**Background**

A rental firm leases palletizing cells to wineries and small bottlers for the season. It needs a floor-standing palletizing robot arm with a carton gripper. Crews who didn't install the last one will move it, plug it in and sometimes crash it. The firm supplies controller and fence.

**Goals**

- Carry 100 kg at the tool flange, gripper included, at 3,150 mm from the turning axis.
- Stack 15 kg cartons (244 x 325 x 332 mm) five layers high on Euro pallets (800 x 1,200 x 144 mm). Pallet centres lie 2,300 mm from the turning axis, long sides facing it, in any direction.
- Place 600 cartons an hour with pallet and conveyor 90° apart, 16 hours a day.
- Leave at most 15 mm between neighbouring cartons.
- Also handle separator sheets and empty 25 kg pallets.
- Hold the load if power or air fails.
- Let crews renew crashed stops and take up pivot play on site with hand tools.

**Constraints**

- Floor area 2.6 x 2.6 m, anchored to a concrete slab.
- No single lift over 1,800 kg. The truck's forks are 125 x 50 mm and spread to 1,200 mm overall.
- Tool flange to ISO 9409-1 with a 125 mm bolt circle, for the firm's other grippers.
- 400 V three-phase and 6 bar air, connected by plugs. Axis positions must survive unplugging.
- Packing halls at 5 to 40 °C, with carton dust and splashes; no grease on the goods.
- 300 units a year, at a production cost of at most €40,000 each without controller.

**Design reasoning**

**1. What the stack asks of the arm**

Six hundred cartons an hour, one at a time, leaves 6 s a cycle. Two at a time leaves 12 s, so the gripper takes a pair: 30 kg, plus about 66 kg of gripper, makes 96 of the 100 kg. That is too close for an estimate: the gripper must be weighed, and lightened if it passes 70 kg with its vacuum reserve.

With the gripper hanging, the cartons' underside is 746 mm below the wrist pivot. The pivot must therefore work from 890 mm (first layer) to about 2,600 mm (over the fifth), with the tool axis from about 1,980 to 2,640 mm out.

**2. Four axes and two parallelograms**

A gantry over two opposite pallets would span 2 x (2,300 + 400) = 5.4 m, far beyond the floor area. An arm it is.

Cartons stay level, so the tool needs only to turn about the vertical. A plain serial arm would load the shoulder with every overhang: (100 x 2.75 + 45 x 2.65 + 45 x 1.75 + 90 x 1.25 + 220 x 0.7) x 9.81 = about 7,250 N m, over the 6,900 that its drive gives.

Two parallelograms in series, joined by a bell crank at the elbow, keep the wrist upright without a motor. They also pass the forearm's moment down a rear link to the turret. The shoulder then feels everything beyond the elbow as if it hung at the elbow: (360 x 1.25 + 220 x 0.7) x 9.81 = about 5,900 N m. The masses are estimates.

**3. Lengths and height**

- Reach is 400 + 1,250 + 1,300 + 200 = 3,150 mm.
- The shoulder stands 1,640 mm high on a 1,200 mm pedestal. Without the pedestal, the pivot over the top layer would be about 2,970 mm from the shoulder, and the two arms give 2,550.
- Over the pallet the angle between the arms runs from about 65° to 124°. The controller allows 37° to 200°.

**4. Each axis: need against drive**

Waist, shoulder and elbow share one motor type (40 N m, 4,000 rpm), which keeps cost and the rental firm's spares down. Bought cycloidal reducers carry waist, shoulder and tool on their own bearings.

- **Waist:** ratio 35.6 x 112/28 = 142. The reducer limits it to 3,136 N m rated and 7,840 peak. With about 2,450 kg m² at full reach, it comes to 125°/s in 2,450 x 2.18 / 7,840 = 0.7 s. Its bearings carry about 11 kN m of static tilt, which the reducer's supplier must confirm.
- **Shoulder:** 40 x 203.5 x 0.85 = 6,900 N m against 5,900. There is no balancer, so 5.5 kW lifts the full load at only 5,500 x 0.85 / 5,900 = 0.79 rad/s, or 45°/s. Twelve M16 screws at 110 kN hold 12 x 110,000 x 0.15 x 0.115 = 22,800 N m by friction, against a peak of 17,500.
- **Elbow:** (145 x 1.3 + 45 x 0.5) x 9.81 = about 2,100 N m against 3,136. A crossed-roller bearing in the lower arm's ear carries the forearm, and the reducer on its other side carries the crank.
- **Tool:** 8 x 41 x 1.5 x 0.85 = 418 N m, rated 410. Gripper and cartons have about 12 kg m², so 350°/s takes 12 x 6.1 / 410 = 0.18 s.

The 45 N m brakes hold 45 x 203.5 = 9,200 N m at the shoulder.

**5. Iron below the elbow, aluminium beyond**

At 300 a year, sand casting gives hollow limbs and bearing seats in one piece without the seams of a weldment. It asks for 1.5° of draft and 4 mm of stock on machined faces.

- **Turret and lower arm:** ductile iron, cheap and stiff where mass costs less torque than beyond the elbow. At the lower arm's first pair of 55 mm core holes, the shoulder's peak gives 17,500 x 865/1,250 = 12,100 N m over about 260 cm³, or 47 MPa. The holes' notch comes on top, and so does sideways bending: the rear link pulls with up to 32 kN some 380 mm beside the arm, which also tilts the shoulder's bearings. Both must be added before release.
- **Crank, forearm, links and wrist housing:** A356-T6. An iron forearm and crank of the same walls would add about 130 kg and 1,600 N m, and overload the shoulder.
- **Rear link:** bowed 112 mm to clear the motors. Near the shoulder's limits its lever shrinks to 139 mm, so the controller holds the elbow to 4,500 N m there. That pulls 32 kN, and bending and tension make about 40 MPa in the 120 x 92 mm box with 11 mm walls.

**6. Standing still, and moving house**

At full reach the centre of mass is about 0.74 m from the waist axis. The pedestal's feet reach only 0.43 m on the short side, so alone it would tip. A 25 mm floor plate, 2,200 x 2,300 mm, brings the centre to 0.45 m against a nearest edge at 1.0 m, and six anchors tie it to the slab. Their size, and their pull at peak torque and in a crash, have still to be worked out for the concrete.

The plate weighs 990 kg and lifts separately. The welded pedestal unbolts from it at eight M20 screws and has two fork pockets, 148 x 78 mm inside and 1,050 mm apart. First a transport bracket, still to be designed, must lock both arms folded: outstretched, the robot would tip as the screws come out.

**7. Crashes and wear**

- **Waist:** a fixed stop would cost part of the full turn. A 25 mm pin throws a pawl over to either side and stops at 182°. The pawl's face then leans 25°, so peak torque puts 7,840 / (0.335 x cos 25°) = 25.8 kN on the pin, about 50 mm below its socket. That makes 25.8 kN x 50 mm / 1,534 mm³ = 840 MPa in it, which hardened steel bears.
- **Shoulder and elbow:** screwed-on buffers, and a hard pad on the forearm that meets a pin on the crank. Peak torque puts 17,500 / 0.214 = 82 kN on the shoulder's front stop, besides the arm's weight, and 7,840 / 0.205 = 38 kN on the elbow's pin. Whether they bear it isn't worked out yet.
- **Stop pins:** pressed into blind holes, a broken pin couldn't be renewed on site. Both pins therefore slide into F7 sockets (25.020 to 25.041 mm, for pins of 25.008 to 25.021), and an M8 set screw holds each. Above the waist's pin is a tapped hole, with 47 mm of room under the lower arm's hub: an M10 hexagon screw 30 mm long pushes the pin 18 mm down. The elbow's pin is knocked out with a long 8 mm drift from the crank's other side, with the forearm dipped 40° or more. The waist's pin ends 4 mm above the base, so it comes and goes through a 35 mm hole in base and top plate, which it meets with the waist at 105°.
- **Five link and wrist pivots:** paired taper roller bearings. A shim under each cap, in 0.05 mm steps, sets the preload behind four screws.
- **Zeroing:** a switch at the waist, and 8 mm gauge holes at the other joints. The tool's gauge is stepped by 45 mm, from the wrist housing's radius of 125 mm to the flange's 80.

**8. Gripper**

- The fixed jaw is a flat blade, 6 mm plus a 4 mm pad, so it fits between cartons. Its bar runs 38 mm above their tops.
- The sliding jaw opens 99 mm. Two 50 mm cylinders at 3.5 bar pull with 2 x 1,649 x 0.35 = 1,155 N. At an assumed friction of 0.5 on both faces, that holds 3.9 times the pair's weight.
- Two suction cups lift sheets. Pallet hooks hang 814 mm apart, with toes 49 mm deep.
- Plates and bars are cut from stock aluminium, which needs no tooling.

**9. Cables and air**

Eleven lines rise through the hollow waist and twist over about 1.15 m between two clips. One branch climbs the rear link to the elbow motor. Another runs up the lower arm, through the elbow bearing and inside the forearm. All end at a connector panel in the pedestal. A battery box there feeds the encoders through a small fused board.

**Making**

- Turret, base, lower arm: ductile iron, sand cast and milled.
- Forearm, crank, links, wrist housing, motor plates: A356, sand cast, T6, then milled.
- Pedestal: S235 hollow section and plate, welded; the base's four pads are milled afterwards.
- Gears: 42CrMo4, hobbed and induction-hardened. Pins: 42CrMo4, turned.
- Cabinet, panel, covers: laser-cut sheet; cabinet and panel are folded.
- Bought: motors, reducers, bearings, seals, cylinders, valves, connectors.

**Assembly**

1. Weld the pedestal, bolt it to the floor plate, add base and pawl.
2. Lower on the turret with its reducer; add cable tube and waist motor.
3. Fit the shoulder reducer and plate, lower arm, then motor.
4. Fit elbow bearing, forearm, crank and elbow motor.
5. Build the wrist on the bench and slide it into the forearm's tip.
6. Hang the links and shim their bearings.
7. Add cabinet, harness and gripper; grease and zero.

For service, brace the arm before drawing a motor, because its brake leaves with it. The transport bracket must be strong enough to do this; an arm stuck outstretched has to hang from a crane.

**Check against the brief**

- Payload: to be tested. The static torques suffice at full reach, on estimated masses, but the waist bearings' tilt is still to be confirmed. Reach 3,150 mm: met.
- Five layers, any direction: met; the waist turns ±180°.
- 600 cartons an hour: to be tested, at 12 s a pair.
- Carton gap: 10 mm of blade and pad; placing accuracy to be tested.
- Sheets and pallets: to be tested.
- Holding on failure: brakes and check valves are there for cartons and pallets; to be tested. Missed for sheets: the suction cups lose their vacuum when the air fails. The cups need a vacuum reserve that stays shut without power or air and that the controller can still vent, within the payload that the gripper leaves once weighed, about 4 kg. Card leaks, so how long a sheet hangs on it must be tested.
- Pivot play: met, with shims. Renewing crashed stops with hand tools: missed at the pawl. Buffers and pad unscrew, and the two stop pins slide out once their set screws are loosened. But the pawl's screw has 22 mm of thread and can rise only 17 mm: its head reaches in to 235 mm from the waist axis, under the turret's rim of 238 mm. The turret needs a notch at the back of its lower edge, 40 mm wide, 45 mm high and cut in to 233 mm from the axis. The screw can then rise out of its thread and leave sideways with the pawl.
- Floor area: met, 2.2 x 2.3 m. Heaviest lift: about 1,520 kg with gripper, estimated; to be weighed.
- Forks: met, 1,175 mm overall. Balance with the arm folded is to be tested.
- Tool flange: met in bolt circle, threads, recess, dowel hole and rim. The rim is 160 mm, as in the standard; at 180 mm, a gripper that centres on it wouldn't fit. Plugs: met for power, signals and air. A push-in fitting would take only a bare tube, so the panel has a quick-coupling plug. Position backup: to be tested.
- Dust, splashes, temperature and 16-hour duty: to be tested. O-rings and lip seals close the arm's grease spaces. No grease on the goods: not shown. The clamp's ball bushes run above the cartons and are of the standard kind, so they must be changed for sealed ones.
- Cost: not costed, so open until quotes for castings and bought parts are added up against the €40,000. Shared motors, sand castings, an iron lower arm and stock-plate gripper parts serve it.

Weak spots, where each change or test named stays open until it's done:

- The waist and shoulder stops and the elbow's pin are meant for the drives' peak torque, but not for a runaway at full speed and reach, about 6 kJ at the waist. Pin, pawl and buffers are then replaced. These stops must instead catch the full load at full speed. At the 7,840 N m that its pin is meant for, the waist's would need 6,000 / 7,840 x 0.335 = 0.26 m of travel with the drive cut; against a drive that still pushes at its peak, nothing is left for braking. So absorbers, pin and pawl must be sized together for more than that torque, and room found for them.
- With the shoulder more than 65° forward, only the controller limits the forearm's way down. A second hard stop between crank and forearm must back it up. The lower arm's column sweeps much of the room beside the hub, so a place for it is still to be found, if need be by letting the shoulder lean back less.
- The waist harness fills 64 mm of a 65 mm liner, so its life needs a twist test.
- The harness post stands on the floor plate and must be unscrewed before the pedestal is lifted. A crew that forgets this tears the harness, so a bracket on the pedestal must carry the clip instead.
- The spur gears run with 0.2 mm of backlash. At the waist that is 0.2 / (140 x 35.6) x 3,150 = 0.13 mm at full reach.

The model that follows still lacks the transport bracket, the vacuum reserve for sheets, the turret's notch for the pawl's screw, the absorbers at the stops, the elbow's second hard stop, the sealed ball bushes and the pedestal's bracket for the harness. It can't be released until they are made.

design.py (build123d, millimetres) builds the pieces and their assembly, and ends with product, the parts list, where each made piece names the folder of its shop programs. Its other words: bodies: what moves as one, the first standing still; joins: how the copies of a body hold; joints: a tree, each at 0 in the pose drawn; stops: copies that meet at the end of a range; loops: pins that close a linkage; couples: gears, screws, belts and cables; followers: pushed along until they touch; cables: drawn only; order: each copy with the way it comes from, and how far; show: about six seconds of the product at work; stands: false if it is held, hung or bolted down; mounted: what a wall, door or bench holds; pushed: stays until it is moved on; yearly: how many are made in a year; spec: the ratings, loads, sizes and flows of such a product; drives: what moves each axis; tools: tool points with their payload; tolerances: datums, sizes and fits that matter, by piece. Part 1 of 5:

FILE: design.py
"""Four-axis palletizing robot, 100 kg, 3,150 mm reach, on its pedestal, with a carton gripper."""

import functools
import math
from types import SimpleNamespace as Sizes

from build123d import *


X, Y, Z = Vector(1, 0, 0), Vector(0, 1, 0), Vector(0, 0, 1)

# ---------------------------------------------------------------- axes and links
SHOULDER_OUT, SHOULDER_HIGH = 400, 1640
LOWER_ARM, FOREARM, WRIST_OUT = 1250, 1300, 200
CRANK_ARM, FRONT_RISE, REAR_ARM, REAR_RISE = 570, 29, 450, 27
WAIST, LEAN, DIP, TOOL_TURN, PEDESTAL_TURN = 32, 41.3, 8, 65, 58
J1_RANGE, J2_RANGE, J3_RANGE, J4_RANGE = (-180, 180), (-45, 95), (-15, 115), (-270, 270)

# ---------------------------------------------------------------- shop sizes
DRAFT = math.tan(math.radians(1.5))  # on all cast flanks
STOCK = 4  # on cast faces that are machined
FIT = 0.04  # comes off a spigot
TIGHT = 0.012  # a ball bearing's seat, k5 and N7
SLIP = 0.02  # the seat of a ring or dowel that slides in, H7
PRESS = 0.04  # a taper roller bearing's outer ring in aluminium, P7
SLIDE = 0.03  # a stop pin's socket, F7: the pins come to m6 and must still slide out
BORED, CIRCLED = 100, 0.07  # pilots beyond the boring head are circled with an end mill and get more play, H9 in place of H7
LEAD = 1  # lead-in chamfer of seats
SQUEEZE = 0.2  # of O-rings on flat faces
PITCH = {3: 0.5, 4: 0.7, 5: 0.8, 6: 1, 8: 1.25, 10: 1.5, 12: 1.75, 16: 2, 20: 2.5}
CLEAR = {3: 3.4, 4: 4.5, 5: 5.5, 6: 6.6, 8: 9, 10: 11, 12: 13.5, 16: 17.5, 20: 22}
HEAD = {3: 5.5, 4: 7, 5: 8.5, 6: 10, 8: 13, 10: 16, 12: 18, 16: 24, 20: 30}  # ISO 4762
SOCKET = {3: 2.5, 4: 3, 5: 4, 6: 5, 8: 6, 10: 8, 12: 10, 16: 14, 20: 17}
SINK = {6: 11, 8: 15, 10: 18, 12: 22, 16: 26}
DOWEL = {10: 22, 16: 32}  # the length of each size; half of it stands out
DOWEL_FLOAT = 1  # each way along its slot, for a dowel that only clocks
DOWEL_ZONE = 0.05  # the position tolerance of a round dowel hole; the reducers are ordered to the same

# ---------------------------------------------------------------- pedestal (x across the fork pockets, y along them)
FLOOR = Sizes(x=2200, front=-1300, back=1000, t=25, anchors=[(x, y) for x in (-1020, 0, 1020) for y in (-1220, 920)])
FOOT = Sizes(w=120, h=100, wall=6, x=1170, y=860)
LEG = Sizes(w=120, wall=6, long=962, x=515, y=365)
POCKET = Sizes(w=160, h=90, wall=6, x=525)
BEAM = Sizes(w=120, h=90, wall=8, y=370)
TOP = Sizes(x=920, y=820, t=25, hole=420, pads=2, fixture=260)  # the pads for the base are milled after welding
LUG = Sizes(size=150, t=20, bolts=[(45, 105), (105, 45)])
GUSSET = Sizes(w=90, h=400, t=8)
BEAM_Z = FLOOR.t + FOOT.h + LEG.long
TOP_Z = BEAM_Z + BEAM.h + TOP.t - TOP.pads
CABINET = Sizes(w=660, h=872, deep=200, t=2, y=-420, feet=(-250, 250), lid=25, screws=(-330, -110, 110, 330), screw_z=189, fixed_z=50, earth=(-150, 150), gasket=(10, 3))
STAY = Sizes(d=20, wall=5, long=BEAM_Z - FLOOR.t - FOOT.h - CABINET.h)
CLINCH = Sizes(hole=5.4, d=7.9, t=2, shank=0.9, stand=4.2)  # M4 nuts and M3 standoffs
PANEL = Sizes(plugs=[(-180, 130), (-60, 130)], window=(35, 82), plug_holes=(32, 103), battery=(150, 250), battery_box=(76, 96, 72), battery_holes=(96, 80),
              air=(-180, -10), earth=(-60, -10), board=(150, 80), entry=(0, -330), entry_d=88)
BOARD = Sizes(x=100, y=60, t=1.6, holes=(90, 50), stand=10, plugs=20)
POST = Sizes(r=545, angle=-42, w=70, foot=60, h=133, t=5, switch_z=111, switch_in=12, bolts=[(-40, -18), (-40, 18)])
HARNESS_POST = Sizes(h=355, t=6, clip=335)  # holds the foot of the harness, which twists over the 1150 above it
# the lines through the waist, as angle and diameter: they lie round the earth wire; two more pass only the panel's entry
TRUNK = Sizes(r=24, power=[(170, 16), (312, 16), (240, 16), (350, 13)], signal=[(134, 10), (276, 10), (204, 10), (100, 10), (62, 9)], air=(24, 10), earth=6,
              spare=36, switch=(15, 5), base=(45, 6), drip=26)
BASE = Sizes(size=700, corner=70, t=40, boss=380, seat=45, pads=270, pad=150, bolts=[(sx * a, sy * b) for sx in (-1, 1) for sy in (-1, 1) for a, b in ((300, 240), (240, 300))],
             eyes=[(300, 100), (-300, 100), (-300, -100), (300, -100)], earth=(0, -95), dowel=16)
TUBE = Sizes(d=80, bore=70, flange=140, t=8, foot=-15, long=282, pcd=114)
LINER = Sizes(bore=65, flange=78, t=2, long=50)  # keeps the harness off the tube's ends
EARTH_LUG = Sizes(w=11, t=2, barrel=6.8, start=11.5, end=20.5, spot=60)
HARNESS_BAR = Sizes(w=25, x0=-172, x1=-45, bolts=(-160, -120), spot=164)  # holds the harness over the waist
# O-rings as bore and cord
RINGS = Sizes(base=(210, 3.5), tube=(90, 3.5), waist_motor=(118, 2.5), wrist_motor=(112, 2.5), wrist_pin=(60, 2.5), flange=(70, 2.5))

# ---------------------------------------------------------------- bought drives
# cycloidal reducers, z from the output face; dowel and grease are the radius and the diameter of a hole in the carrier; they have the outer sizes of their class, rounded
J1 = Sizes(name="hollow cycloidal reducer size 320C, 35.6:1, 3136 N m", kg=80, od=440, body=384, carrier=310, long=140, case=(17, 130), flange=(40, 70), seal=85,
           pcd=412, count=16, m=12, out_pcd=250, out_count=12, out_m=16, deep=28, hole=138, sun=136, ratio=35.6, dowel=(125, 16), grease=(90, 12))
J2 = Sizes(name="cycloidal reducer size 700, 203.5:1, 7000 N m", kg=98, od=395, body=352, carrier=300, long=159, case=(10, 152), flange=(117, 152), seal=105,
           pcd=372, count=24, m=12, out_pcd=230, out_count=12, out_m=16, deep=28, hole=56, sun=50, ratio=203.5, y=42, plate=444, plate_ring=(340, 3.5), hub_ring=(190, 3.5),
           dowel=(115, 16), grease=(66, 10))
J3 = Sizes(name="cycloidal reducer size 320, 201:1, 3136 N m", kg=45, od=325, body=284, carrier=245, long=152, case=(10, 145), flange=(115, 145), seal=103,
           pcd=304, count=16, m=12, out_pcd=160, out_count=12, out_m=16, deep=28, hole=56, sun=50, ratio=201, y=45, plate=394, plate_ring=(270, 3.5), hub_ring=(128, 3.5),
           dowel=(105, 16), grease=(50, 10))
J4 = Sizes(name="cycloidal reducer size 60, 41:1, 600 N m", kg=9, od=188, body=156, carrier=130, long=72, case=(5, 66), flange=(15, 35), seal=45,
           pcd=173, count=12, m=8, out_pcd=100, out_count=6, out_m=10, deep=15, hole=32, sun=30, ratio=41, dowel=(50, 10), grease=(27, 8))
SHAFT_TURN = 60  # from a carrier's dowel to its first crankshaft: a post stands behind the dowel and takes the press's force
GREASE_TURN = 30  # between a crankshaft and a post
BIG_MOTOR = Sizes(name="AC servomotor 174 flange, 400 V 5.5 kW continuous, 40 N m at standstill, 115 N m peak, 4000 rpm at most, with 24 V brake 45 N m and absolute encoder",
                  kg=34, flange=174, t=18, corners=232, pcd=200, m=12, spigot=114.3,
                  body=166, long=305, cap=75, shaft=35, collar=45, shoulder=12, tip=79, key=(10, 8, 50), end=10)
SMALL_MOTOR = Sizes(name="AC servomotor 130 flange, 400 V 1.6 kW, 8 N m, 4000 rpm, with 24 V brake and absolute encoder", kg=10, flange=130, t=14, corners=166, pcd=145, m=8, spigot=110,
                    body=126, long=190, cap=58, shaft=24, collar=30, shoulder=24, tip=45, key=(8, 7, 18), end=8)
PLATE = Sizes(t=40, lip=22.5, pad=10, relief=18, sink=15, seal=(50, 72, 8), seal_z=26, ports=228, dowel=10, washer=(20, 13, 2))  # motor plates of J2 and J3
ELBOW_BEARING = Sizes(bore=210, od=380, w=40, rollers=297, inner=240, outer=350, count=16, sink=13, y=296)
WAIST_GEARS = Sizes(m=2.5, wheel=112, pinion=28, face=32, angle=105, z=78, pcd=122, bore=84, bearing=(100, 125, 13), seal=(80, 100, 10))
WRIST_GEARS = Sizes(m=2, wheel=75, pinion=50, face=16, long=22, hub=44, angle=225, z=26, bore=25, bearing=(20, 42, 12))
BACKLASH = 0.2
END_WASHER_T = 5
SEALING_WASHER = (16, 10.7, 1.5)  # keeps the grease out of the input gears' keyways

# ---------------------------------------------------------------- end stops, just past the controller's limits, and gauge holes
STOP_PIN = Sizes(d=25, long=90, m=8, screw=12)  # a set screw holds each pin in its socket
# a pin under the turret throws a pawl on the base over to either side, so that the waist can make its whole turn
WAIST_STOP = Sizes(r=335, angle=15, face=-12, pin=120, sunk=61, boss=32, roof=12, screw=55, exit=(30, 35), past=2, pivot=250, seat=38, long=100, w=32, hub=52, t=25, bore=20, heel=60, spot=(34, 0.5))
# a lug on the turret with a buffer; beside the buffer, a land takes the arm at the solid lean, short of the waist motor
BACK_STOP = Sizes(lean=-45.5, solid=-47, s=230, y=134, w=64, deep=50, near=-120, land=108, far=158)
UP_STOP = Sizes(dip=-15.3, r=205, angle=110, boss=28, screw=12, y=64, near=42, w=44, pad=(30, 8))  # a pin on the crank meets a hard pad on the forearm
BUFFER = Sizes(d=40, t=18)
# with an axis at zero, a gauge with two pins goes into a hole on either side of the joint
GAUGE = Sizes(d=8, deep=10, shoulder=25, cheek=8, hub=56, elbow=135, crank=10, forearm=60, wrist=-52, flange=14)

# ---------------------------------------------------------------- castings; a wheel is (x, z, radius), a row (x, y0, y1, z0, z1, corner radius)
TURRET_Z = TOP_Z + BASE.seat + J1.flange[1]
AXIS_2 = Vector(SHOULDER_OUT, 0, SHOULDER_HIGH - TURRET_Z)
FRONT_PIN = Vector(CRANK_ARM, 0, 0).rotate(Axis.Y, -FRONT_RISE)
REAR_PIN = Vector(-REAR_ARM, 0, 0).rotate(Axis.Y, REAR_RISE)
TURRET = Sizes(r=245, skirt=-21, roof=132, top=168, motor=158, near=-136, far=30, wall=16, ring=230, buffers=[(614, 100), (614, 200)], lip=160,
               ports=[(-100, -110), (-135, -20)], drains=[(500, y) for y in (55, 110, 165, 220)], slings=[(110, 455), (165, 470), (100, 505), (165, 520)], port=(535, 125, 66),
               earth=(-165, -125, 163))
CHEEK = [(598, 128, 32), (AXIS_2.X, AXIS_2.Z, TURRET.ring), (AXIS_2.X + REAR_PIN.X, AXIS_2.Z + REAR_PIN.Z, 72), (75, 320, -90), (195, 110, 30), (300, 18, 32)]
TRAY = [(622, 128, 22), (625, 152, 18), (598, 156, 14), (556, 137, -22), (290, 90, -62), (215, 10, 20), (215, 0, 19), (306, 14, 34)]
DOG = [(455, -2, 18), (455, 40, 18), (385, 20, 18), (385, -2, 18)]

HUB = Sizes(r=230, near=37, far=250, wall=14, floor=75, opening=300, cover=350, plug=62, plug_t=8, relief=47, ports=66)
EAR = Sizes(r=245, near=260, far=440, wall=13, opening=408, cover=448, hole=276, drains=148)
EAR_OUTLINE = [(LOWER_ARM, 0, EAR.r), (905, 88, 42), (902, 0, 42), (905, -88, 42)]
COLUMN = [(130, 68, 244, -130, 130, 26), (230, 68, 244, -112, 112, 26), (350, 70, 245, -99, 99, 26), (440, 96, 245, -91, 91, 26), (670, 96, 245, -91, 91, 26),
          (770, 54, 247, -98, 98, 28), (850, 48, 252, -110, 110, 30), (930, 47, 330, -124, 124, 30), (1010, 47, 340, -138, 138, 30), (1045, 47, 340, -140, 140, 30)]
COLUMN_WALL, COLUMN_END = 11, 28
ARM_PLUGS = Sizes(d=55, at=(385, 690), y=168, deep=9)
STOP = Sizes(s=1022, y=108, high=160)
ARM_CLIP = Sizes(s=540, y=198, high=105)
ARM_EARTH = (480, 243, -30)

# the heel ends short, to pass the lower arm's column when the two arms are stretched out
FOREARM_ROWS = [(-85, 101, 242, 24, 322, 30), (-60, 100, 242, 20, 328, 30), (140, 98, 243, 5, 306, 30), (330, 100, 243, 48, 272, 30), (440, 104, 243, 48, 252, 30),
                (640, 113, 243, 14, 216, 30), (920, 127, 243, -22, 162, 30), (1170, 141, 242, -48, 100, 28), (1300, 146, 240, -60, 62, 26)]
FORE = Sizes(parting=190, wall=10, r=168, near=40, far=250, floor=80, relief=55, neck=266, opening=196, ports=50, tip=74, eye=140, plugs=[(470, 148), (900, 72)], exit=1060,
             earth=(985, 241, 60))
FEED_RIBS = Sizes(angles=(180, 300), wheels=[(132, 24), (170, 28)])  # inside the forearm's hub, from the risers on its floor to the neck; place and radius

CRANK = Sizes(parting=-35, near=-126, far=-14, r=215, drum=192, end=36, tip=(-50, 5), wall=15, crease=215, clip=(-200, 170), port=(218, 88), boss=3,
              feet=[(319, 127), (-290, 150)], foot=20, step=-64, rib=[(195, 214, 9), (425, 288, 7)], rib_high=6)
CRANK_OUTLINE = [(0, 0, CRANK.r), (395, -92, -185), (FRONT_PIN.X, FRONT_PIN.Z, 58), (95, 520, -300), (-60, 520, -300), (REAR_PIN.X, REAR_PIN.Z, 70)]

REAR_LINK = Sizes(y=-160, near=-258, far=-166, parting=-212, wall=11, eye=66, plugs=(405, 650, 900), clips=(405, 900), bow=112, earth=300)
REAR_OUTLINE = [(0, 0, 60), (290, -148, -200), (LOWER_ARM - 290, -148, -200), (LOWER_ARM, 0, 60), (LOWER_ARM - 85, 124, 48), (85, 124, 48)]  # bowed to clear the motors
FRONT_LINK = Sizes(y=10, eye=50, bar=(16, 60, 30), collar=(13, 63, 34), neck=125, fixture=(90, FOREARM - 90))

WRIST = Sizes(under=-10, top=77, roof=52, floor=7, drum=125, foot=-69, boss=66, boss_near=-85, motor=72, box=[(-280, -108), (-220, -108)], ports=[(125, -95), (140, 45)],
              drains=[(-280, -50), (-280, 70)], slings=[(150, 115), (240, 215)], clip=(25, -142), harness=(-200, 75))
DECK = [(70, -52, 123), (170, 0, 32), (100, 28, 92), (-278, 98, 22), (-283, 0, 22), (-278, -153, 22)]
HORN = [(175, 62, 24), (FRONT_PIN.X - WRIST_OUT, FRONT_PIN.Z, 58), (22, 74, 14)]
HORN_POCKET = Sizes(outline=[(160, 141, 7), (160, 200, 7), (97, 141, 7)], deep=10)
FLANGE = Sizes(d=160, t=25, recess=80, pcd=125, count=6, m=10, dowel=10)  # ISO 9409-1-125-6-M10
FLANGE_Z = WRIST.foot - J4.flange[1] - FLANGE.t

# pivots, z from the face of the eye that looks at the pin's flange; taper roller bearings 32010 and 32006, locknuts GUK with a nylon ring
BIG = Sizes(name="Large", bearing="32010", bore=50, od=80, w=20, cup=15.5, rollers=24, roller=7, seal=(58, 72, 8), shoulder=12, spacer=30, eye=105, nut=(68, 12.9),
            cap=112, cap_pcd=96, flange=112, t=18, gap=3, recess=12, pcd=84, m=10, grams=(120, 250))
SMALL = Sizes(name="Small", bearing="32006", bore=30, od=55, w=17, cup=13, rollers=19, roller=5.9, seal=(35, 47, 7), shoulder=9, spacer=0, eye=56, nut=(44, 10.7),
              cap=92, cap_pcd=74, flange=76, t=10, gap=50, recess=10, pcd=56, m=6, grams=(56, 114))
CAP_T, SHIM = 10, 1  # the shim under each cap is picked in steps of 0.05 to set the preload
ROOT = 0.8  # the radius at the large pin's shoulders
CLIP, HOSE_CLIP = Sizes(bore=36, t=2, w=22, reach=48, tail=40), Sizes(bore=24, t=1.5, w=30, reach=40, tail=12)
SHORT_CLIP, TRUNK_CLIP = Sizes(bore=36, t=2, w=22, reach=34, tail=12), Sizes(bore=68, t=2, w=22, reach=58, tail=12)
BUSH = Sizes(d=46, ear=14, forearm=10)  # grommets, by the wall that they grip
DUST_RING = Sizes(d=2 * FORE.r + 8, bore=FORE.neck + 1, t=6)

# ---------------------------------------------------------------- gripper, z from the tool flange's face; the clamp closes along x
ADAPTER = Sizes(d=180, long=152, bore=146, top=20, pcd=163, count=8)
FRAME = Sizes(x=485, y=500, waist=455, notch=200, t=15, hole=130, bay=(-200, 335), sensor=(60, -112),
              windows=[(130, 420, -115, 115), (130, 420, 215, 330), (130, 420, -320, -215), (-80, 80, 150, 370), (-80, 80, -370, -150),
                       (130, 400, 365, 430), (-405, -255, 372, 463), (-405, -255, -463, -372)])
FRAME_Z = -ADAPTER.long - FRAME.t
CARTON = Sizes(x=244, y=325, z=332, left=-78, top=-285)
JAW = Sizes(t=6, pad=4, w=650, top=-190, knee=-255, step=79, heel=-310, bottom=-500, bolts=(-220, -110, 0, 110, 220), z=-213, pad_h=170)
BLADE_TOP = -185  # the fixed jaw is a flat blade that goes against the stack
BAR = Sizes(w=40, h=80, gap=5, long=630, ram=270, guide=165, screws=(-195, -135, 135, 195))
BAR_X = CARTON.left - JAW.pad - JAW.step  # the outer face of the sliding bar
FIXED_X = CARTON.left + CARTON.x + JAW.pad + JAW.t + BAR.w  # the outer face of the fixed bar
GUIDE = Sizes(d=20, play=0.02, seat=25, long=465, bush=(32, 42))
CARRIER = Sizes(d=42, bore=26, long=190, flange=66, t=8, pcd=54)  # two ball bushes, far enough apart for the clamp's moment
RAM = Sizes(bore=50, stroke=125, e=65, body=231, cap=33, screws=46.5, collar=40, nose=27, rod=20, out=37, thread=16, thread_long=32)  # ISO 15552
HOOK = Sizes(y=420, shaft=25, wall=2.5, long=1050, high=36.5, blocks=440, bolts=105, x=395, arm=377, heel=22, toe=62, tip=10, t=15, lever=80, lever_x=505, pin=6, rod=16)
PICKER = Sizes(bore=20, stroke=50, tube=21.3, d=27, cap=16, nose=22, nose_long=20, rod=8, m=8, out=24, thread=20, pivot=121, x=60, y=140, z=-415, bracket=54)  # ISO 6432
HOOK_RAM = Sizes(bore=32, stroke=125, tube=33.6, d=38, cap=20, nose=30, nose_long=26, rod=12, m=10, out=34, thread=22, pivot=212, spacer=13)  # right out with the hooks stowed
ROD_END = Sizes(bore=10, ball=19, wide=14, eye=26, t=10.5, reach=43, thread=20, pitch=1.25, engaged=16, nut=5)  # ISO 8139
VALVES = Sizes(at=(305, -385), size=(200, 85, 75), bolts=(-112, 112), plugs=(14, 31), stations=range(-75, 76, 25), valves=5)


# ================================================================ modelling helpers
CUTS = []  # the machined features of the piece that was built last


def polar(r, angle):
    return Vector(r * math.cos(math.radians(angle)), r * math.sin(math.radians(angle)))


def facing(at, way, across=None):
    way = Vector(way)
    return Plane(Vector(at), across or (X if abs(way.normalized().X) < 0.9 else Y).cross(way).cross(-way), way)


def ring(at, way, pcd, count, start=0.0):
    """The points of a bolt circle."""
    return [facing(at, way).from_local_coords(polar(pcd / 2, start + 360 * k / count)) for k in range(count)]


def rod(at, way, d, long):
    return Solid.make_cylinder(d / 2, long, facing(at, way))


def cone(at, way, d0, d1, long):
    return Solid.make_cone(d0 / 2, d1 / 2, long, facing(at, way))


def block(x0, x1, y0, y1, z0, z1):
    return Solid.make_box(x1 - x0, y1 - y0, z1 - z0, Plane((x0, y0, z0)))


def belt(wheels, inset=0.0):
    """The outline that a belt takes round the wheels (x, y, radius), anticlockwise; a negative radius makes a hollow."""
    wheels = [(Vector(x, y), r - inset) for x, y, r in wheels]
    if len(wheels) == 1:
        return Wire([Edge.make_circle(wheels[0][1], Plane(wheels[0][0]))])
    pairs = list(zip(wheels, wheels[1:] + wheels[:1]))
    ways = [math.degrees(math.atan2((b - a).Y, (b - a).X) - math.acos((ra - rb) / (b - a).length)) for (a, ra), (b, rb) in pairs]
    edges = []
    for k, ((a, ra), (b, rb)) in enumerate(pairs):
        turn = (ways[k] - ways[k - 1]) % 360 - (360 if ra + inset < 0 else 0)
        edges.append(Edge.make_three_point_arc(*(a + polar(ra, ways[k - 1] + turn * f) for f in (0, 0.5, 1))))
        edges.append(Edge.make_line(a + polar(ra, ways[k]), b + polar(rb, ways[k])))
    return Wire(edges)


def slab(wheels, lo, hi, parting, edge=0, inset=0.0, along=Y):
    """A cast plate that is drawn square to its outline, from lo to hi along Y or Z: draft from the parting, rounded edges."""
    plane = Plane.XZ if along == Y else Plane.XY
    levels = [lo, parting, hi] if lo < parting < hi else [lo, hi]
    solid = Solid.make_loft([Pos(along * h) * (plane * belt(wheels, inset + DRAFT * abs(h - parting))) for h in levels], ruled=True)
    for end, r in zip((0, -1), edge if isinstance(edge, tuple) else (edge, edge)):
        if r:
            solid = solid.fillet(r, solid.faces().sort_by(Axis((0, 0, 0), along))[end].edges())
    return solid


def drum(wheels, lo, hi, edge, along=Z):
    """A cast drum that is drawn across its axis, from lo to hi along Y or Z: its ends fall away from the parting like a roof."""
    lo, hi = (-hi, -lo) if along == Y else (lo, hi)
    prism = Solid.extrude(Face(belt(wheels)).moved(Pos(0, 0, lo - 1)), Z * (hi - lo + 2))
    halves = []
    for far in (500, -500):
        gable = Wire.make_polygon([(-2000, y, z) for y, z in ((0, lo), (far, lo + 500 * DRAFT), (far, hi - 500 * DRAFT), (0, hi))])
        half = (prism & Solid.extrude(Face(gable), X * 4000)).solid()
        halves.append(half.fillet(edge, [e for e in half.edges() if e.bounding_box().size.Z < (hi - lo) / 2 and e.bounding_box().size.Y > 0.01]))
    solid = halves[0].solid().fuse(halves[1].solid())
    return Plane.XZ * solid if along == Y else solid


def section(x, y0, y1, z0, z1, r, pull, parting):
    """A link's outline across X: flat faces, round corners, and flanks that lean in from the parting."""
    (a0, a1), (b0, b1) = ((z0, z1), (y0, y1)) if pull == "y" else ((y0, y1), (z0, z1))
    point = lambda v: Vector(x, v.Y, v.X) if pull == "y" else Vector(x, v.X, v.Y)
    lean, edges = math.degrees(math.atan(DRAFT)), []
    for first, last, top, turn in ((a1, a0, b1, 0), (a0, a1, b0, 180)):
        way = 1 if turn == 0 else -1
        inward = way * (DRAFT * (abs(top - parting) - r) + r * math.hypot(1, DRAFT))
        arcs = [[point(Vector(a, top - way * r) + polar(r, turn + t)) for t in angles]
                for a, angles in ((first - inward, (lean, 45, 90)), (last + inward, (90, 135, 180 - lean)))]
        edges += [Edge.make_line(point(Vector(first, parting)), arcs[0][0]), Edge.make_three_point_arc(*arcs[0]), Edge.make_line(arcs[0][2], arcs[1][0]),
                  Edge.make_three_point_arc(*arcs[1]), Edge.make_line(arcs[1][2], point(Vector(last, parting)))]
    return Wire(edges)


def row_at(rows, x):
    """The row at x, on curves that pass through the given rows and never overshoot them."""
    rates = [[(v - u) / (b[0] - a[0]) for u, v in zip(a, b)] for a, b in zip(rows, rows[1:])]
    slopes = [rates[0], *([2 * p * q / (p + q) if p * q > 0 else 0 for p, q in zip(a, b)] for a, b in zip(rates, rates[1:])), rates[-1]]
    k = min(max(sum(r[0] <= x for r in rows) - 1, 0), len(rows) - 2)
    h = rows[k + 1][0] - rows[k][0]
    t = (x - rows[k][0]) / h
    return [(1 + 2 * t) * (1 - t) ** 2 * a + t * (1 - t) ** 2 * h * p + t * t * (3 - 2 * t) * b + t * t * (t - 1) * h * q
            for a, b, p, q in zip(rows[k], rows[k + 1], slopes[k], slopes[k + 1])]


def body(rows, pull, parting, wall=0, span=None, step=45):
    """A smooth limb along X through its rows; with a wall, the room inside it."""
    x0, x1 = span or (rows[0][0], rows[-1][0])
    count = round((x1 - x0) / step)
    laid = [row_at(rows, x0 + (x1 - x0) * k / count) for k in range(count + 1)]
    return Solid.make_loft([section(x, y0 + wall, y1 - wall, z0 + wall, z1 - wall, r - 0.8 * wall, pull, parting) for x, y0, y1, z0, z1, r in laid])


def nose(row, long, pull, parting):
    """The rounded end that closes a limb beyond its row."""
    x, y0, y1, z0, z1, r = row
    turns = [math.radians(t) for t in (0, 15, 30, 45, 60, 72)]
    sizes = [(x + long * math.sin(t), abs(long) * (1 - math.cos(t))) for t in turns]
    end = Solid.make_loft([section(at, y0 + i, y1 - i, z0 + i, z1 - i, r - 0.6 * i, pull, parting) for at, i in sizes])
    way = Y if pull == "y" else Z
    for side in (1, -1):  # its face falls away from the parting
        end = end.split(Plane(X * (sizes[-1][0] - 0.02 * long) + way * parting, z_dir=X * math.copysign(1, -long) - way * (side * DRAFT)))
    return end


def openings(face, bosses, r):
    """What is left of a face between round bosses (x, y, radius), from left to right, with corners of radius r."""
    left = face.cut(*[Face(belt([boss])) for boss in bosses]).faces()
    return [Face(f.outer_wire().offset_2d(-r).offset_2d(r)) for f in left.sort_by(Axis.X) if f.area > 20 * r * r]


def cut(*solids):
    add(list(solids), mode=Mode.SUBTRACT)


def seat(at, way, d, depth=0, open_d=0, keep=0, fit=False, over=2 * STOCK, lead=True, tight=False):
    """A round pocket, depth below the face at; open_d is open already, keep stays as a spigot. With no depth it faces the stock off."""
    at, way = Vector(at), Vector(way)
    d, keep = d + CIRCLED * (fit and d > BORED and not tight), keep - CIRCLED * (keep > BORED)
    open_d = d if open_d > d - 2 * CIRCLED else open_d
    CUTS.append(Sizes(kind="seat", at=at, way=way, d=d, depth=depth, open_d=open_d, keep=keep, fit=fit, over=over, lead=lead))
    tool = rod(at - way * depth, way, d, depth + over)
    if keep:
        tool -= rod(at - way * depth, way, keep, depth - LEAD) + cone(at - way * LEAD, way, keep, keep - 2 * LEAD, LEAD)
    elif fit and lead:
        tool += cone(at - way * LEAD, way, d, d + 2 * LEAD, LEAD)
    cut(tool)


def gland(size):
    """The diameter and the depth of the counterbore for an O-ring."""
    bore, cord = size
    return bore + 2 * cord, round(cord * (1 - SQUEEZE), 1)


def ring_seat(at, way, size, open_d):
    seat(at, way, *gland(size), open_d=open_d, over=0)


def holes(points, way, d, depth, sink=None, over=0, how="mill", ream=False):
    """Drilled holes; sink is the counterbore's diameter and depth. how: the mill, a drill jig after it, or the jig first."""
    way, points = Vector(way), [Vector(p) for p in points]
    CUTS.append(Sizes(kind="holes", points=points, way=way, d=d, depth=depth, sink=sink, over=over, how=how, tap=0, ream=ream))
    tools = [rod(p - way * depth, way, d, depth + over) for p in points]
    if sink:
        tools = [t + rod(p - way * sink[1], way, sink[0], sink[1] + over) for t, p in zip(tools, points)]
    cut(*tools)


def tapped(points, way, m, depth, through=False, over=0, how="mill", pitch=None, sink=None):
    """Tapped holes; a blind one is drilled three pitches deeper."""
    way, points, pitch = Vector(way).normalized(), [Vector(p) for p in points], pitch or PITCH[m]
    core = math.ceil((m - pitch) * 10 - 0.01) / 10
    drilled = depth + 3 * pitch
    CUTS.append(Sizes(kind="holes", points=points, way=way, d=core, depth=drilled, sink=sink, over=over, how=how, tap=m, pitch=pitch,
                      thread=depth + (2 * pitch if through else 0), through=through, ream=False))
    tools = [rod(p - way * depth, way, m, depth + over) for p in points]
    if sink:
        cut(*[rod(p - way * sink[1], way, *sink) for p in points])
    cut(*(tools if through else [t + rod(p - way * drilled, way, core, drilled) for t, p in zip(tools, points)]))


def dowel_holes(points, way, d):
    holes(points, way, d, DOWEL[d] / 2 + 1, how="jig", ream=True)


def dowel_slot(at, way, d):
    """A radial slot for a dowel that clocks the piece: it fits across, and leaves the distance from the pilot or the first dowel free."""
    at, way, w, depth = Vector(at), Vector(way), d + FIT, DOWEL[d] / 2 + 1
    out = (at - way * at.dot(way)).normalized()
    CUTS.append(Sizes(kind="slot", at=at, way=way, w=w, ends=[at + out * side * DOWEL_FLOAT for side in (1, -1)], depth=depth))
    with BuildSketch(Plane(at, out, way)) as shape:
        SlotCenterToCenter(2 * DOWEL_FLOAT, w)
    extrude(shape.sketch, amount=-depth, mode=Mode.SUBTRACT)


def spoke(angle):
    """The way out from an axis that lies along Y."""
    return X.rotate(Axis.Y, -angle)


def gauge_hole(at, way, r):
    holes([at + way * r], way, GAUGE.d, GAUGE.deep, over=1, how="jig", ream=True)


def earth_spot(at, way, depth, through=False):
    """A bare face and a tapped hole for earth lugs."""
    seat(at, way, EARTH_LUG.spot)
    tapped([at], way, 6, depth, through=through, how="jig")


def contour(steps, side, edge):
    """Radius and z along the steps (diameter, from, to), with a chamfer on each corner that stands out; side is 1 outside and -1 in a bore."""
    points = []
    for k, (d, z0, z1) in enumerate(steps):
        stands = [d > 0 and (n is None or side * (d - n[0]) > 2 * edge) for n in (steps[k - 1] if k else None, steps[k + 1] if k + 1 < len(steps) else None)]
        points += [(d / 2 - side * edge, z0), (d / 2, z0 + edge)] if stands[0] else [(d / 2, z0)]
        points += [(d / 2, z1 - edge), (d / 2 - side * edge, z1)] if stands[1] else [(d / 2, z1)]
    return points


def turned(outside, inside=None, edge=LEAD):
    """A turned body about Z from its outer and inner steps."""
    inside = inside or [(0, outside[0][1], outside[-1][2])]
    outer, inner = contour(outside, 1, edge), contour(inside, -1, edge)
    CUTS.append(Sizes(kind="turned", outer=outer, inner=inner))
    add(Solid.revolve(Face(Wire.make_polygon([(r, 0, z) for r, z in outer + inner[::-1]])), 360, Axis.Z))


def plate(sketch, t):
    """A flat piece, cut from plate."""
    CUTS.append(Sizes(kind="plate", face=sketch.faces()[0], t=t))
    extrude(sketch, amount=t, dir=Z)


def strip(path, t, width):
    """A strip that is bent along the path (x, z) of its middle, with an inside radius of 1.5 thicknesses."""
    CUTS.append(Sizes(kind="strip", path=[Vector(x, 0, z) for x, z in path], t=t, width=width, r=1.5 * t))
    with BuildLine() as line:
        FilletPolyline([(x, 0, z) for x, z in path], radius=2 * t)
    start = line.line.wires()[0]
    add(Solid.sweep(Face.make_rect(width, t, Plane(start @ 0, Y, start % 0)), start))


def tray(w, h, deep, t):
    """A sheet with its four sides bent up; w and h are its outer sizes."""
    CUTS.append(Sizes(kind="tray", w=w, h=h, deep=deep, t=t, r=t))
    add(block(2 * t - w / 2, w / 2 - 2 * t, 2 * t - h / 2, h / 2 - 2 * t, 0, t))
    for turn, out, long in ((0, w, h), (90, h, w), (180, w, h), (270, h, w)):
        x, y = out / 2 - 2 * t, long / 2 - 2 * t
        bend = (rod((x, -y, 2 * t), Y, 4 * t, 2 * y) - rod((x, -y, 2 * t), Y, 2 * t, 2 * y)) & block(x, x + 2 * t, -y, y, 0, 2 * t)
        add([Rot(0, 0, turn) * s for s in (bend.solid(), block(x + t, x + 2 * t, -y, y, 2 * t, deep))])


def box_tube(w, h, wall, long, mitre=False):
    """Hollow section along X, w wide and h high; a mitred one is longest on its -y side."""
    CUTS.append(Sizes(kind="tube", w=w, h=h, wall=wall, long=long, mitre=mitre))
    with BuildSketch(Plane.YZ) as shape:
        RectangleRounded(w, h, 2 * wall)
        RectangleRounded(w - 2 * wall, h - 2 * wall, wall, mode=Mode.SUBTRACT)
    extrude(shape.sketch, amount=long / 2, both=True)
    if mitre:
        for way in (1, -1):
            split(bisect_by=Plane((way * (long - w) / 2, 0, 0), z_dir=(-way, -1, 0)), keep=Keep.TOP)


def teeth(m, count, z0, z1):
    """Cuts involute teeth of 20 degrees, the first centred on +X."""
    CUTS.append(Sizes(kind="teeth", m=m, count=count, z0=z0, z1=z1))
    r, alpha = m * count / 2, math.radians(20)
    base, root, tip = r * math.cos(alpha), r - 1.25 * m, r + m + 0.3
    involute = lambda a: math.tan(a) - a
    half = lambda at: math.degrees((math.pi * m - BACKLASH) / (4 * r) + involute(alpha) - involute(math.acos(min(base / at, 1))))
    radii, edges = (root, r - 0.2 * m, tip), []
    for k in range(count):
        a, b = 360 * k / count, 360 * (k + 1) / count
        up, down = [polar(at, a - half(at)) for at in radii], [polar(at, a + half(at)) for at in radii[::-1]]
        edges += [Edge.make_three_point_arc(*up), Edge.make_line(up[2], down[0]), Edge.make_three_point_arc(*down), Edge.make_line(down[2], polar(root, b - half(root)))]
    gaps = Face(Wire([Edge.make_circle(tip + 2)]), [Wire(edges)])
    cut(Solid.extrude(gaps.moved(Pos(0, 0, z0)), Z * (z1 - z0)))


def keyway(bore, width, z0, z1):
    """DIN 6885, toward +X."""
    width += FIT
    CUTS.append(Sizes(kind="keyway", w=width, to=bore / 2 + 3.3, z0=z0, z1=z1))
    cut(block(0, bore / 2 + 3.3, -width / 2, width / 2, z0, z1))


# ================================================================ castings: the body as cast, the room that its core leaves, the finished piece
J1_MOTOR = polar(WAIST_GEARS.m * (WAIST_GEARS.wheel + WAIST_GEARS.pinion) / 2, WAIST_GEARS.angle)
J4_MOTOR = polar(WRIST_GEARS.m * (WRIST_GEARS.wheel + WRIST_GEARS.pinion) / 2, WRIST_GEARS.angle)
ELBOW_END, TIP_END = Vector(LOWER_ARM, 0, 0), Vector(FOREARM, 0, 0)
TURRET_PIN = AXIS_2 + REAR_PIN
BAR_FEET = [Vector(x, -TRUNK_CLIP.bore / 2 - TRUNK_CLIP.t - HARNESS_BAR.w / 2, HARNESS_BAR.spot) for x in HARNESS_BAR.bolts]
TURRET_PAD = TURRET_PIN + Vector(35, -51, 75)
EAR_PORT = Vector(EAR_OUTLINE[1][0] - EAR_OUTLINE[1][2], 380, -40)


def on_top(rows, x, y):
    """A point on a limb's upper side, and the way out of it."""
    rise = (row_at(rows, x + 1)[4] - row_at(rows, x - 1)[4]) / 2
    return Vector(x, y, row_at(rows, x)[4]), Vector(-rise, 0, 1).normalized()


FORE_PORT, FORE_PORT_WAY = on_top(FOREARM_ROWS, FORE.exit, FORE.parting)
BACK_POINT, BACK_WAY = (v.rotate(Axis.Y, BACK_STOP.lean - 90) for v in on_top(COLUMN, BACK_STOP.s, BACK_STOP.y))
BACK_BUFFER = AXIS_2 + BACK_POINT + BACK_WAY * BUFFER.t
BACK_BUFFER_WAY = (Y * DRAFT - BACK_WAY).normalized()
LAND_POINT, LAND_WAY = (v.rotate(Axis.Y, BACK_STOP.solid - 90) for v in on_top(COLUMN, BACK_STOP.s, BACK_STOP.land))
UP_SIDE = spoke(UP_STOP.angle)  # the set screw of the crank's pin comes from here
UP_PIN = UP_SIDE * UP_STOP.r
UP_OUT, UP_WAY = spoke(UP_STOP.angle + UP_STOP.dip), spoke(UP_STOP.angle + UP_STOP.dip + 90)
UP_PAD = UP_OUT * UP_STOP.r - UP_WAY * (STOP_PIN.d / 2 + UP_STOP.pad[1]) + Y * UP_STOP.y
STRIKER = polar(WAIST_STOP.r, WAIST_STOP.angle) + Z * WAIST_STOP.face
SOCKET_TOP = STRIKER + Z * (WAIST_STOP.sunk + WAIST_STOP.roof)
PIN_EXIT = polar(WAIST_STOP.r, WAIST_STOP.exit[0])  # the waist's pin is changed through a hole in base and top plate
PAWL_AT = Rot(0, 0, 90 + WAIST_STOP.angle) * Pos(WAIST_STOP.pivot, 0, WAIST_STOP.seat)
STRUCK = polar(WAIST_STOP.r, WAIST_STOP.past) - X * WAIST_STOP.pivot
PAWL_SWING = math.degrees(math.atan2(STRUCK.Y, STRUCK.X) + math.asin((WAIST_STOP.w + STOP_PIN.d) / 2 / STRUCK.length))
PAWL_STOPS = [(PAWL_AT * Rot(0, 0, side * PAWL_SWING) * Pos(WAIST_STOP.heel, side * (WAIST_STOP.w + HEAD[16]) / 2)).position for side in (1, -1)]
BASE_DOWELS = [Vector(side * BASE.pads, side * BASE.pads) for side in (1, -1)]
BASE_DRAIN = polar(J1.grease[0], GREASE_TURN) + Z * 10


def stop_block(at, out, across, width, deep, r):
    """The wheels of a rounded block that has a face at a point and looks along out; across runs along that face."""
    corners = [at + across * (a * (width / 2 - r)) - out * b for a, b in ((1, r), (-1, r), (-1, deep - r), (1, deep - r))]
    return [(p.X, p.Z, r) for p in corners[::1 if across.cross(out).Y < 0 else -1]]


def reducer_seat(at, size, cored):
    """The seats of a shoulder or elbow reducer and its motor plate, cut from the near side."""
    lip, flange = size.y - size.flange[1] - PLATE.lip + 0.5, size.y - size.flange[0]
    seat(at + Y * lip, -Y, size.plate + 4, open_d=size.od - 2 * STOCK)
    seat(at + Y * lip, -Y, size.od, flange - lip, open_d=cored, fit=True, over=0)
    seat(at + Y * flange, -Y, size.body, 42, open_d=cored, fit=True, over=0)
    tapped(ring(at + Y * flange, -Y, size.pcd, size.count, 180 / size.count), -Y, size.m, 26)


def reducer_room(at, size, near, far):
    flange = size.y - size.flange[0]
    return (rod(at + Y * near, Y, size.od - 2 * STOCK, flange - STOCK - near) + rod(at + Y * near, Y, size.body - 2 * STOCK, far - near)
            + rod(at + Y * (flange + 40), Y, size.body + 8, far - flange - 40))


def pin_seat(at, way, size):
    """The recess and tapped holes for a pivot pin's flange; at is the face of the boss."""
    seat(at, way, size.flange, size.recess, fit=True)
    tapped(ring(at - way * size.recess, way, size.pcd, 6), way, size.m, 2 * size.m + 2)
    if size is SMALL:
        seat(at - way * size.recess, way, size.seal[0], CRANK.tip[1] - CRANK.tip[0] - size.recess + 1, fit=True, over=0)


def eye_seat(at, way, size):
    """The bores of a link's eye; at is the face that looks at the pin's flange. The first cup is pressed in, the second slides, and the seal stops on a lip."""
    face, first, (_, seal, wide) = at + way * size.eye, size.shoulder + size.w, size.seal
    cored = seal - 2 * STOCK
    seat(face, way, size.cap + 4, open_d=cored)
    seat(face, way, size.od + SLIP, size.eye - first, open_d=cored, fit=True, over=0)
    seat(at + way * first, way, size.od - PRESS, size.w, open_d=cored, fit=True, over=0, lead=False)
    seat(at, -way, seal, wide, open_d=cored, fit=True, over=0)
    seat(at + way * wide, -way, seal - 6, size.shoulder - wide + 1, open_d=cored, over=0)
    tapped(ring(face, way, size.cap_pcd, 4, 45), way, 6, 15)


def eye_room(at, way, size):
    return rod(at - way * 2, way, size.seal[1] - 2 * STOCK, size.eye + STOCK + 4)


def cover_seat(at, size):
    seat(at, Y, size.cover + 4, open_d=size.opening, over=10)
    tapped(ring(at, Y, size.cover - 20, 8, 22.5), Y, 6, 11)


@functools.cache
def base_blank():
    half = BASE.size / 2 - BASE.corner
    corners = ((1, -1), (1, 1), (-1, 1), (-1, -1))
    with BuildPart() as casting:
        add(slab([(x * half, y * half, BASE.corner) for x, y in corners], 8, BASE.t, 16, (4, 8), along=Z))
        add(slab([(0, 0, BASE.boss / 2)], 20, BASE.seat + 6 + STOCK, 16, (0, 4), along=Z))
        add([slab([(x * BASE.pads, y * BASE.pads, BASE.pad / 2 - 4)], -STOCK, 12, 16, along=Z) for x, y in corners])
        cut(cone((0, 0, 8), Z, TUBE.d - 10, TUBE.d - 14, 8), cone((0, 0, 16), Z, TUBE.d - 14, TUBE.d - 8, BASE.seat))
    return casting.part


def make_base():
    with BuildPart() as base:
        add(base_blank())
        tapped([(x, y, BASE.t) for x, y in BASE.eyes], Z, 10, BASE.t - 8, through=True, how="first")  # for lifting eyes
        for x in (-BASE.pads, BASE.pads):
            for y in (-BASE.pads, BASE.pads):
                seat((x, y, 0), -Z, BASE.pad)
        seat((0, 0, 10), -Z, J1.out_pcd + 40, open_d=TUBE.d - 14)
        ring_seat((0, 0, 10), -Z, RINGS.tube, TUBE.d - 14)
        tapped(ring((0, 0, 10), -Z, TUBE.pcd, 4, 45) + [(*BASE.earth, 10)], -Z, 6, 14)
        tapped([BASE_DRAIN], -Z, 10, BASE.seat - 10, through=True, pitch=1)  # the grease leaves under the reducer
        dowel_holes(BASE_DOWELS, -Z, BASE.dowel)
        dowel_slot((J1.dowel[0], 0, BASE.seat), Z, J1.dowel[1])
        seat((PAWL_AT * Pos(WAIST_STOP.long / 2 - 5, 0, 0)).position, Z, WAIST_STOP.long + 70)
        tapped([PAWL_AT.position, *PAWL_STOPS], Z, 16, WAIST_STOP.seat - 8, through=True)
        seat((0, 0, BASE.seat + 6), Z, BASE.boss + 4, open_d=J1.carrier - 10)
        seat((0, 0, BASE.seat + 6), Z, J1.carrier, 6, open_d=TUBE.d - 14, fit=True)
        ring_seat((0, 0, BASE.seat), Z, RINGS.base, TUBE.d - 14)
        seat((0, 0, BASE.seat - gland(RINGS.base)[1]), Z, TUBE.d + 0.1, BASE.seat - 13, open_d=TUBE.d - 14, fit=True, over=0)
        holes(ring((0, 0, BASE.seat), Z, J1.out_pcd, J1.out_count, 15), Z, CLEAR[J1.out_m], BASE.seat - 10)
        holes([(x, y, BASE.t) for x, y in BASE.bolts], Z, CLEAR[20], BASE.t, sink=(42, 2))
        holes([PIN_EXIT + Z * BASE.t], Z, WAIST_STOP.exit[1], BASE.t)
    return base.part


@functools.cache
def turret_blank():
    with BuildPart() as casting:
        add(drum([(0, 0, TURRET.r)], TURRET.skirt + 1, TURRET.top, 8))
        add(rod((0, 0, TURRET.skirt - STOCK), Z, 2 * TURRET.r - 14, 20))
        shelf = [(0, 0, 228), *[(J1_MOTOR.X + x, J1_MOTOR.Y + 70, 22) for x in (70, -70)]]
        add(drum(shelf, TURRET.roof - 8, TURRET.top - 1, 8))  # carries the waist motor
        cut(cone(AXIS_2 + Y * (TURRET.far - 5), Y, 2 * HUB.r + 14, 2 * HUB.r + 26, 230))  # clear of the lower arm's hub
        add(slab(CHEEK, TURRET.near, TURRET.far, 0, (14, 8)))
        add(slab(TRAY, TURRET.near - 4, 265, 0, 6))
        add(slab(DOG, -45, 190, 0, 6))
        socket = stop_block(SOCKET_TOP + Z * (DRAFT * STRIKER.Y), Z, X, 2 * WAIST_STOP.boss, WAIST_STOP.sunk, 12)
        add(slab(socket, 0, STRIKER.Y + WAIST_STOP.boss, 0, (0, 6)))  # the boss that holds the waist's stop pin
        add(slab([(TURRET_PIN.X, TURRET_PIN.Z, 68)], REAR_LINK.y + BIG.gap + BIG.t - BIG.recess, -100, 0, (4, 0)))
        pad = [(TURRET_PAD.X + x, TURRET_PAD.Z + z, 10) for x, z in ((58, -45), (58, -6), (-58, -6), (-58, -45))]
        add(slab(pad, TURRET.near + 14, TURRET.far - 10, 0, 3))  # for the lifting eye
        back = stop_block(BACK_BUFFER - BACK_WAY * (DRAFT * BACK_STOP.y), -BACK_WAY, Y.cross(BACK_WAY), BACK_STOP.w + 6, BACK_STOP.deep + 6, 14)
        add(slab(back, BACK_STOP.near, BACK_STOP.far, 0, 4))
        land = stop_block(AXIS_2 + LAND_POINT - LAND_WAY * (DRAFT * BACK_STOP.land), -LAND_WAY, Y.cross(LAND_WAY), BACK_STOP.w - 24, BACK_STOP.deep, 6)
        add(slab(land, 0, BACK_STOP.land, 0, (0, 2)))
    return casting.part


@functools.cache
def turret_room():
    flange = J2.y - J2.flange[0]
    with BuildSketch() as hollow:
        add(Face(belt(CHEEK, TURRET.wall + 3)))
        with Locations((0, 0)):
            Rectangle(2 * (TURRET.r + 12), 2 * (TURRET.top + 12), mode=Mode.SUBTRACT)
    with BuildSketch() as pockets:
        add(hollow.sketch)
        with Locations((AXIS_2.X, AXIS_2.Z)):
            Circle(J2.od / 2 + 26, mode=Mode.SUBTRACT)
        with Locations((TURRET_PIN.X, TURRET_PIN.Z)):
            Circle(74, mode=Mode.SUBTRACT)
    shrunk = [f for face in pockets.faces() for f in offset(face, -9).faces()]
    with BuildPart() as room:
        add(reducer_room(AXIS_2, J2, TURRET.near - 2, TURRET.far + 2))
        add([Solid.extrude(Pos(0, flange + 40, 0) * (Plane.XZ * f), Y * (TURRET.far - TURRET.wall - flange - 40)) for f in hollow.faces()])
        add([Solid.extrude(Pos(0, TURRET.near + TURRET.wall, 0) * (Plane.XZ * offset(f, 8).face()), Y * 100) for f in shrunk])
        add(rod(TURRET_PIN + Y * (TURRET.near + 26), Y, 104, 100))
        add(rod((0, 0, -30), Z, J1.od - 2 * STOCK, 30 - STOCK))
        add(rod((0, 0, -30), Z, J1.body - 2 * STOCK, 90))
        add(slab([(0, 0, 224)], 48, TURRET.roof - STOCK, 90, 14, along=Z))
        add(rod((0, 0, 100), Z, WAIST_GEARS.seal[1] - 2 * STOCK, 75))
    return room.part

def make_turret():
    with BuildPart() as turret:
        add(turret_blank())
        cut(turret_room())
        tapped([(x, y, TURRET.top + 3) for x, y in TURRET.ports], Z, 10, TURRET.top - TURRET.roof + STOCK + 3, through=True, how="first", pitch=1)  # grease inlet and vent
        holes([(x, y, 104) for x, y in TURRET.drains], Z, 9, 58, how="first")
        tapped([(x, y, 171) for x, y in TURRET.buffers], Z, 10, 34, how="first")
        for y, way in ((TURRET.near, -Y), (TURRET.far, Y)):  # for the transport bracket
            tapped([(x, y, z) for x, z in TURRET.slings], way, 10, TURRET.wall, through=True, how="first")
        # from above
        seat(TURRET_PAD, Z, 204)
        tapped([TURRET_PAD + X * 25], Z, 16, 22, how="jig")
        seat((J1_MOTOR.X, J1_MOTOR.Y, TURRET.motor), Z, BIG_MOTOR.corners + 6, over=14)
        ring_seat((J1_MOTOR.X, J1_MOTOR.Y, TURRET.motor), Z, RINGS.waist_motor, 0)
        seat((J1_MOTOR.X, J1_MOTOR.Y, TURRET.motor - gland(RINGS.waist_motor)[1]), Z, BIG_MOTOR.spigot, TURRET.motor - TURRET.roof + 10, fit=True, over=0)
        tapped(ring((J1_MOTOR.X, J1_MOTOR.Y, TURRET.motor), Z, BIG_MOTOR.pcd, 4, 45), Z, 12, 20)
        for x, y in TURRET.buffers:
            seat((x, y, TURRET.lip), Z, 42, over=12)
        for p in BAR_FEET:
            seat(p, Z, 26)
        tapped(BAR_FEET, Z, 8, 18)
        earth_spot(TURRET.earth, Z, 15)
        tapped([BACK_BUFFER], BACK_BUFFER_WAY, 10, 22, how="jig")
        gauge_hole(AXIS_2 + Y * GAUGE.cheek, spoke(GAUGE.shoulder), TURRET.ring)
        # from below
        seat((0, 0, TURRET.skirt), -Z, 2 * TURRET.r + 4, open_d=J1.od - 2 * STOCK, over=10)
        seat((0, 0, TURRET.skirt), -Z, J1.od + 4, -TURRET.skirt, open_d=J1.body - 2 * STOCK, over=0)
        seat((0, 0, 0), -Z, J1.body, 52, open_d=J1.body - 2 * STOCK, fit=True, over=0)
        tapped(ring((0, 0, 0), -Z, J1.pcd, J1.count, 180 / J1.count), -Z, J1.m, 24)
        bore, od, wide = WAIST_GEARS.bearing
        seat((0, 0, TURRET.roof), -Z, od + 30, open_d=bore - 2 * STOCK)
        seat((0, 0, TURRET.roof), -Z, od + SLIP, wide, open_d=bore - 2 * STOCK, fit=True, over=0, tight=True)
        seat((0, 0, TURRET.roof + wide), -Z, od - 12, 3, open_d=bore - 2 * STOCK, over=0)
        seat((0, 0, TURRET.roof + wide + 3), -Z, *WAIST_GEARS.seal[1:], open_d=bore - 2 * STOCK, fit=True, over=0)
        seat(STRIKER, -Z, STOP_PIN.d + 12, over=14)
        holes([STRIKER], -Z, STOP_PIN.d + SLIDE, WAIST_STOP.sunk + 1, how="jig", ream=True)
        tapped([STRIKER + Z * (WAIST_STOP.sunk + 1)], -Z, 10, WAIST_STOP.roof, through=True, how="jig")  # a screw from above pushes a broken pin out
        # from the far side, over the tray
        tapped([STRIKER + Y * WAIST_STOP.boss + Z * WAIST_STOP.screw], Y, STOP_PIN.m, WAIST_STOP.boss - STOP_PIN.d / 2 + 1, through=True, how="jig")
        # from the near side
        reducer_seat(AXIS_2, J2, J2.body - 2 * STOCK)
        pin_seat(TURRET_PIN + Y * (REAR_LINK.y + BIG.gap + BIG.t - BIG.recess), -Y, BIG)
        holes([TURRET.port], (0.34, 0, -0.94), 60, 50, over=6, how="jig")
    return turret.part


@functools.cache
def lower_arm_blank():
    with BuildPart() as casting:
        add(body(COLUMN, "z", 0))
        add(nose(COLUMN[-1], COLUMN_END, "z", 0))
        pad = [Pos(STOP.s, STOP.y, -high) * belt([(x, -y, 24), (x, y, 24), (-x, y, 24), (-x, -y, 24)]) for high, x, y in ((124, 16, 26), (STOP.high, 5, 10))]
        boss = Solid.make_loft(pad, ruled=True)
        add(boss.fillet(8, boss.faces().sort_by(Axis.Z)[0].edges()))
        add(cone((ARM_CLIP.s, ARM_CLIP.y, -ARM_CLIP.high), Z, 36, 46, 18))
        add(drum([(0, 0, HUB.r)], HUB.near - 2 * STOCK + 3, HUB.far + 2 * STOCK, 14, along=Y))
        add(drum(EAR_OUTLINE, EAR.near - 3, EAR.far - 1, 16, along=Y))
        add(rod(ELBOW_END + Y * (EAR.far - 14), Y, EAR.cover + 2, 14 + STOCK))
    return casting.part


@functools.cache
def lower_arm_room():
    with BuildPart() as room:
        add(body(COLUMN, "z", 0, COLUMN_WALL, (160, COLUMN[-1][0] + 12)))
        add(slab([(0, 0, HUB.r - HUB.wall)], HUB.floor, HUB.far - 18, 150, 14))
        add(slab(EAR_OUTLINE, ELBOW_BEARING.y + 8, EAR.far - 18, 350, 12, inset=EAR.wall))
        add(rod((0, HUB.far - 30, 0), Y, HUB.opening, 45))
        add(rod((0, HUB.near - 10, 0), Y, HUB.plug - 2 * STOCK, 60))
        add(rod((0, HUB.relief, 0), -Y, 180, 20))  # clear of the carrier's middle
        add(rod(ELBOW_END + Y * (EAR.far - 30), Y, EAR.opening, 45))
        add(rod(ELBOW_END + Y * (EAR.near - 8), Y, EAR.hole, 70))
        add(rod(ELBOW_END + Y * (ELBOW_BEARING.y - 10), Y, 314, 30))  # clear of the bearing's inner ring
        add([rod((s, ARM_PLUGS.y, -105), Z, ARM_PLUGS.d - 5, 210) for s in ARM_PLUGS.at])
    return room.part
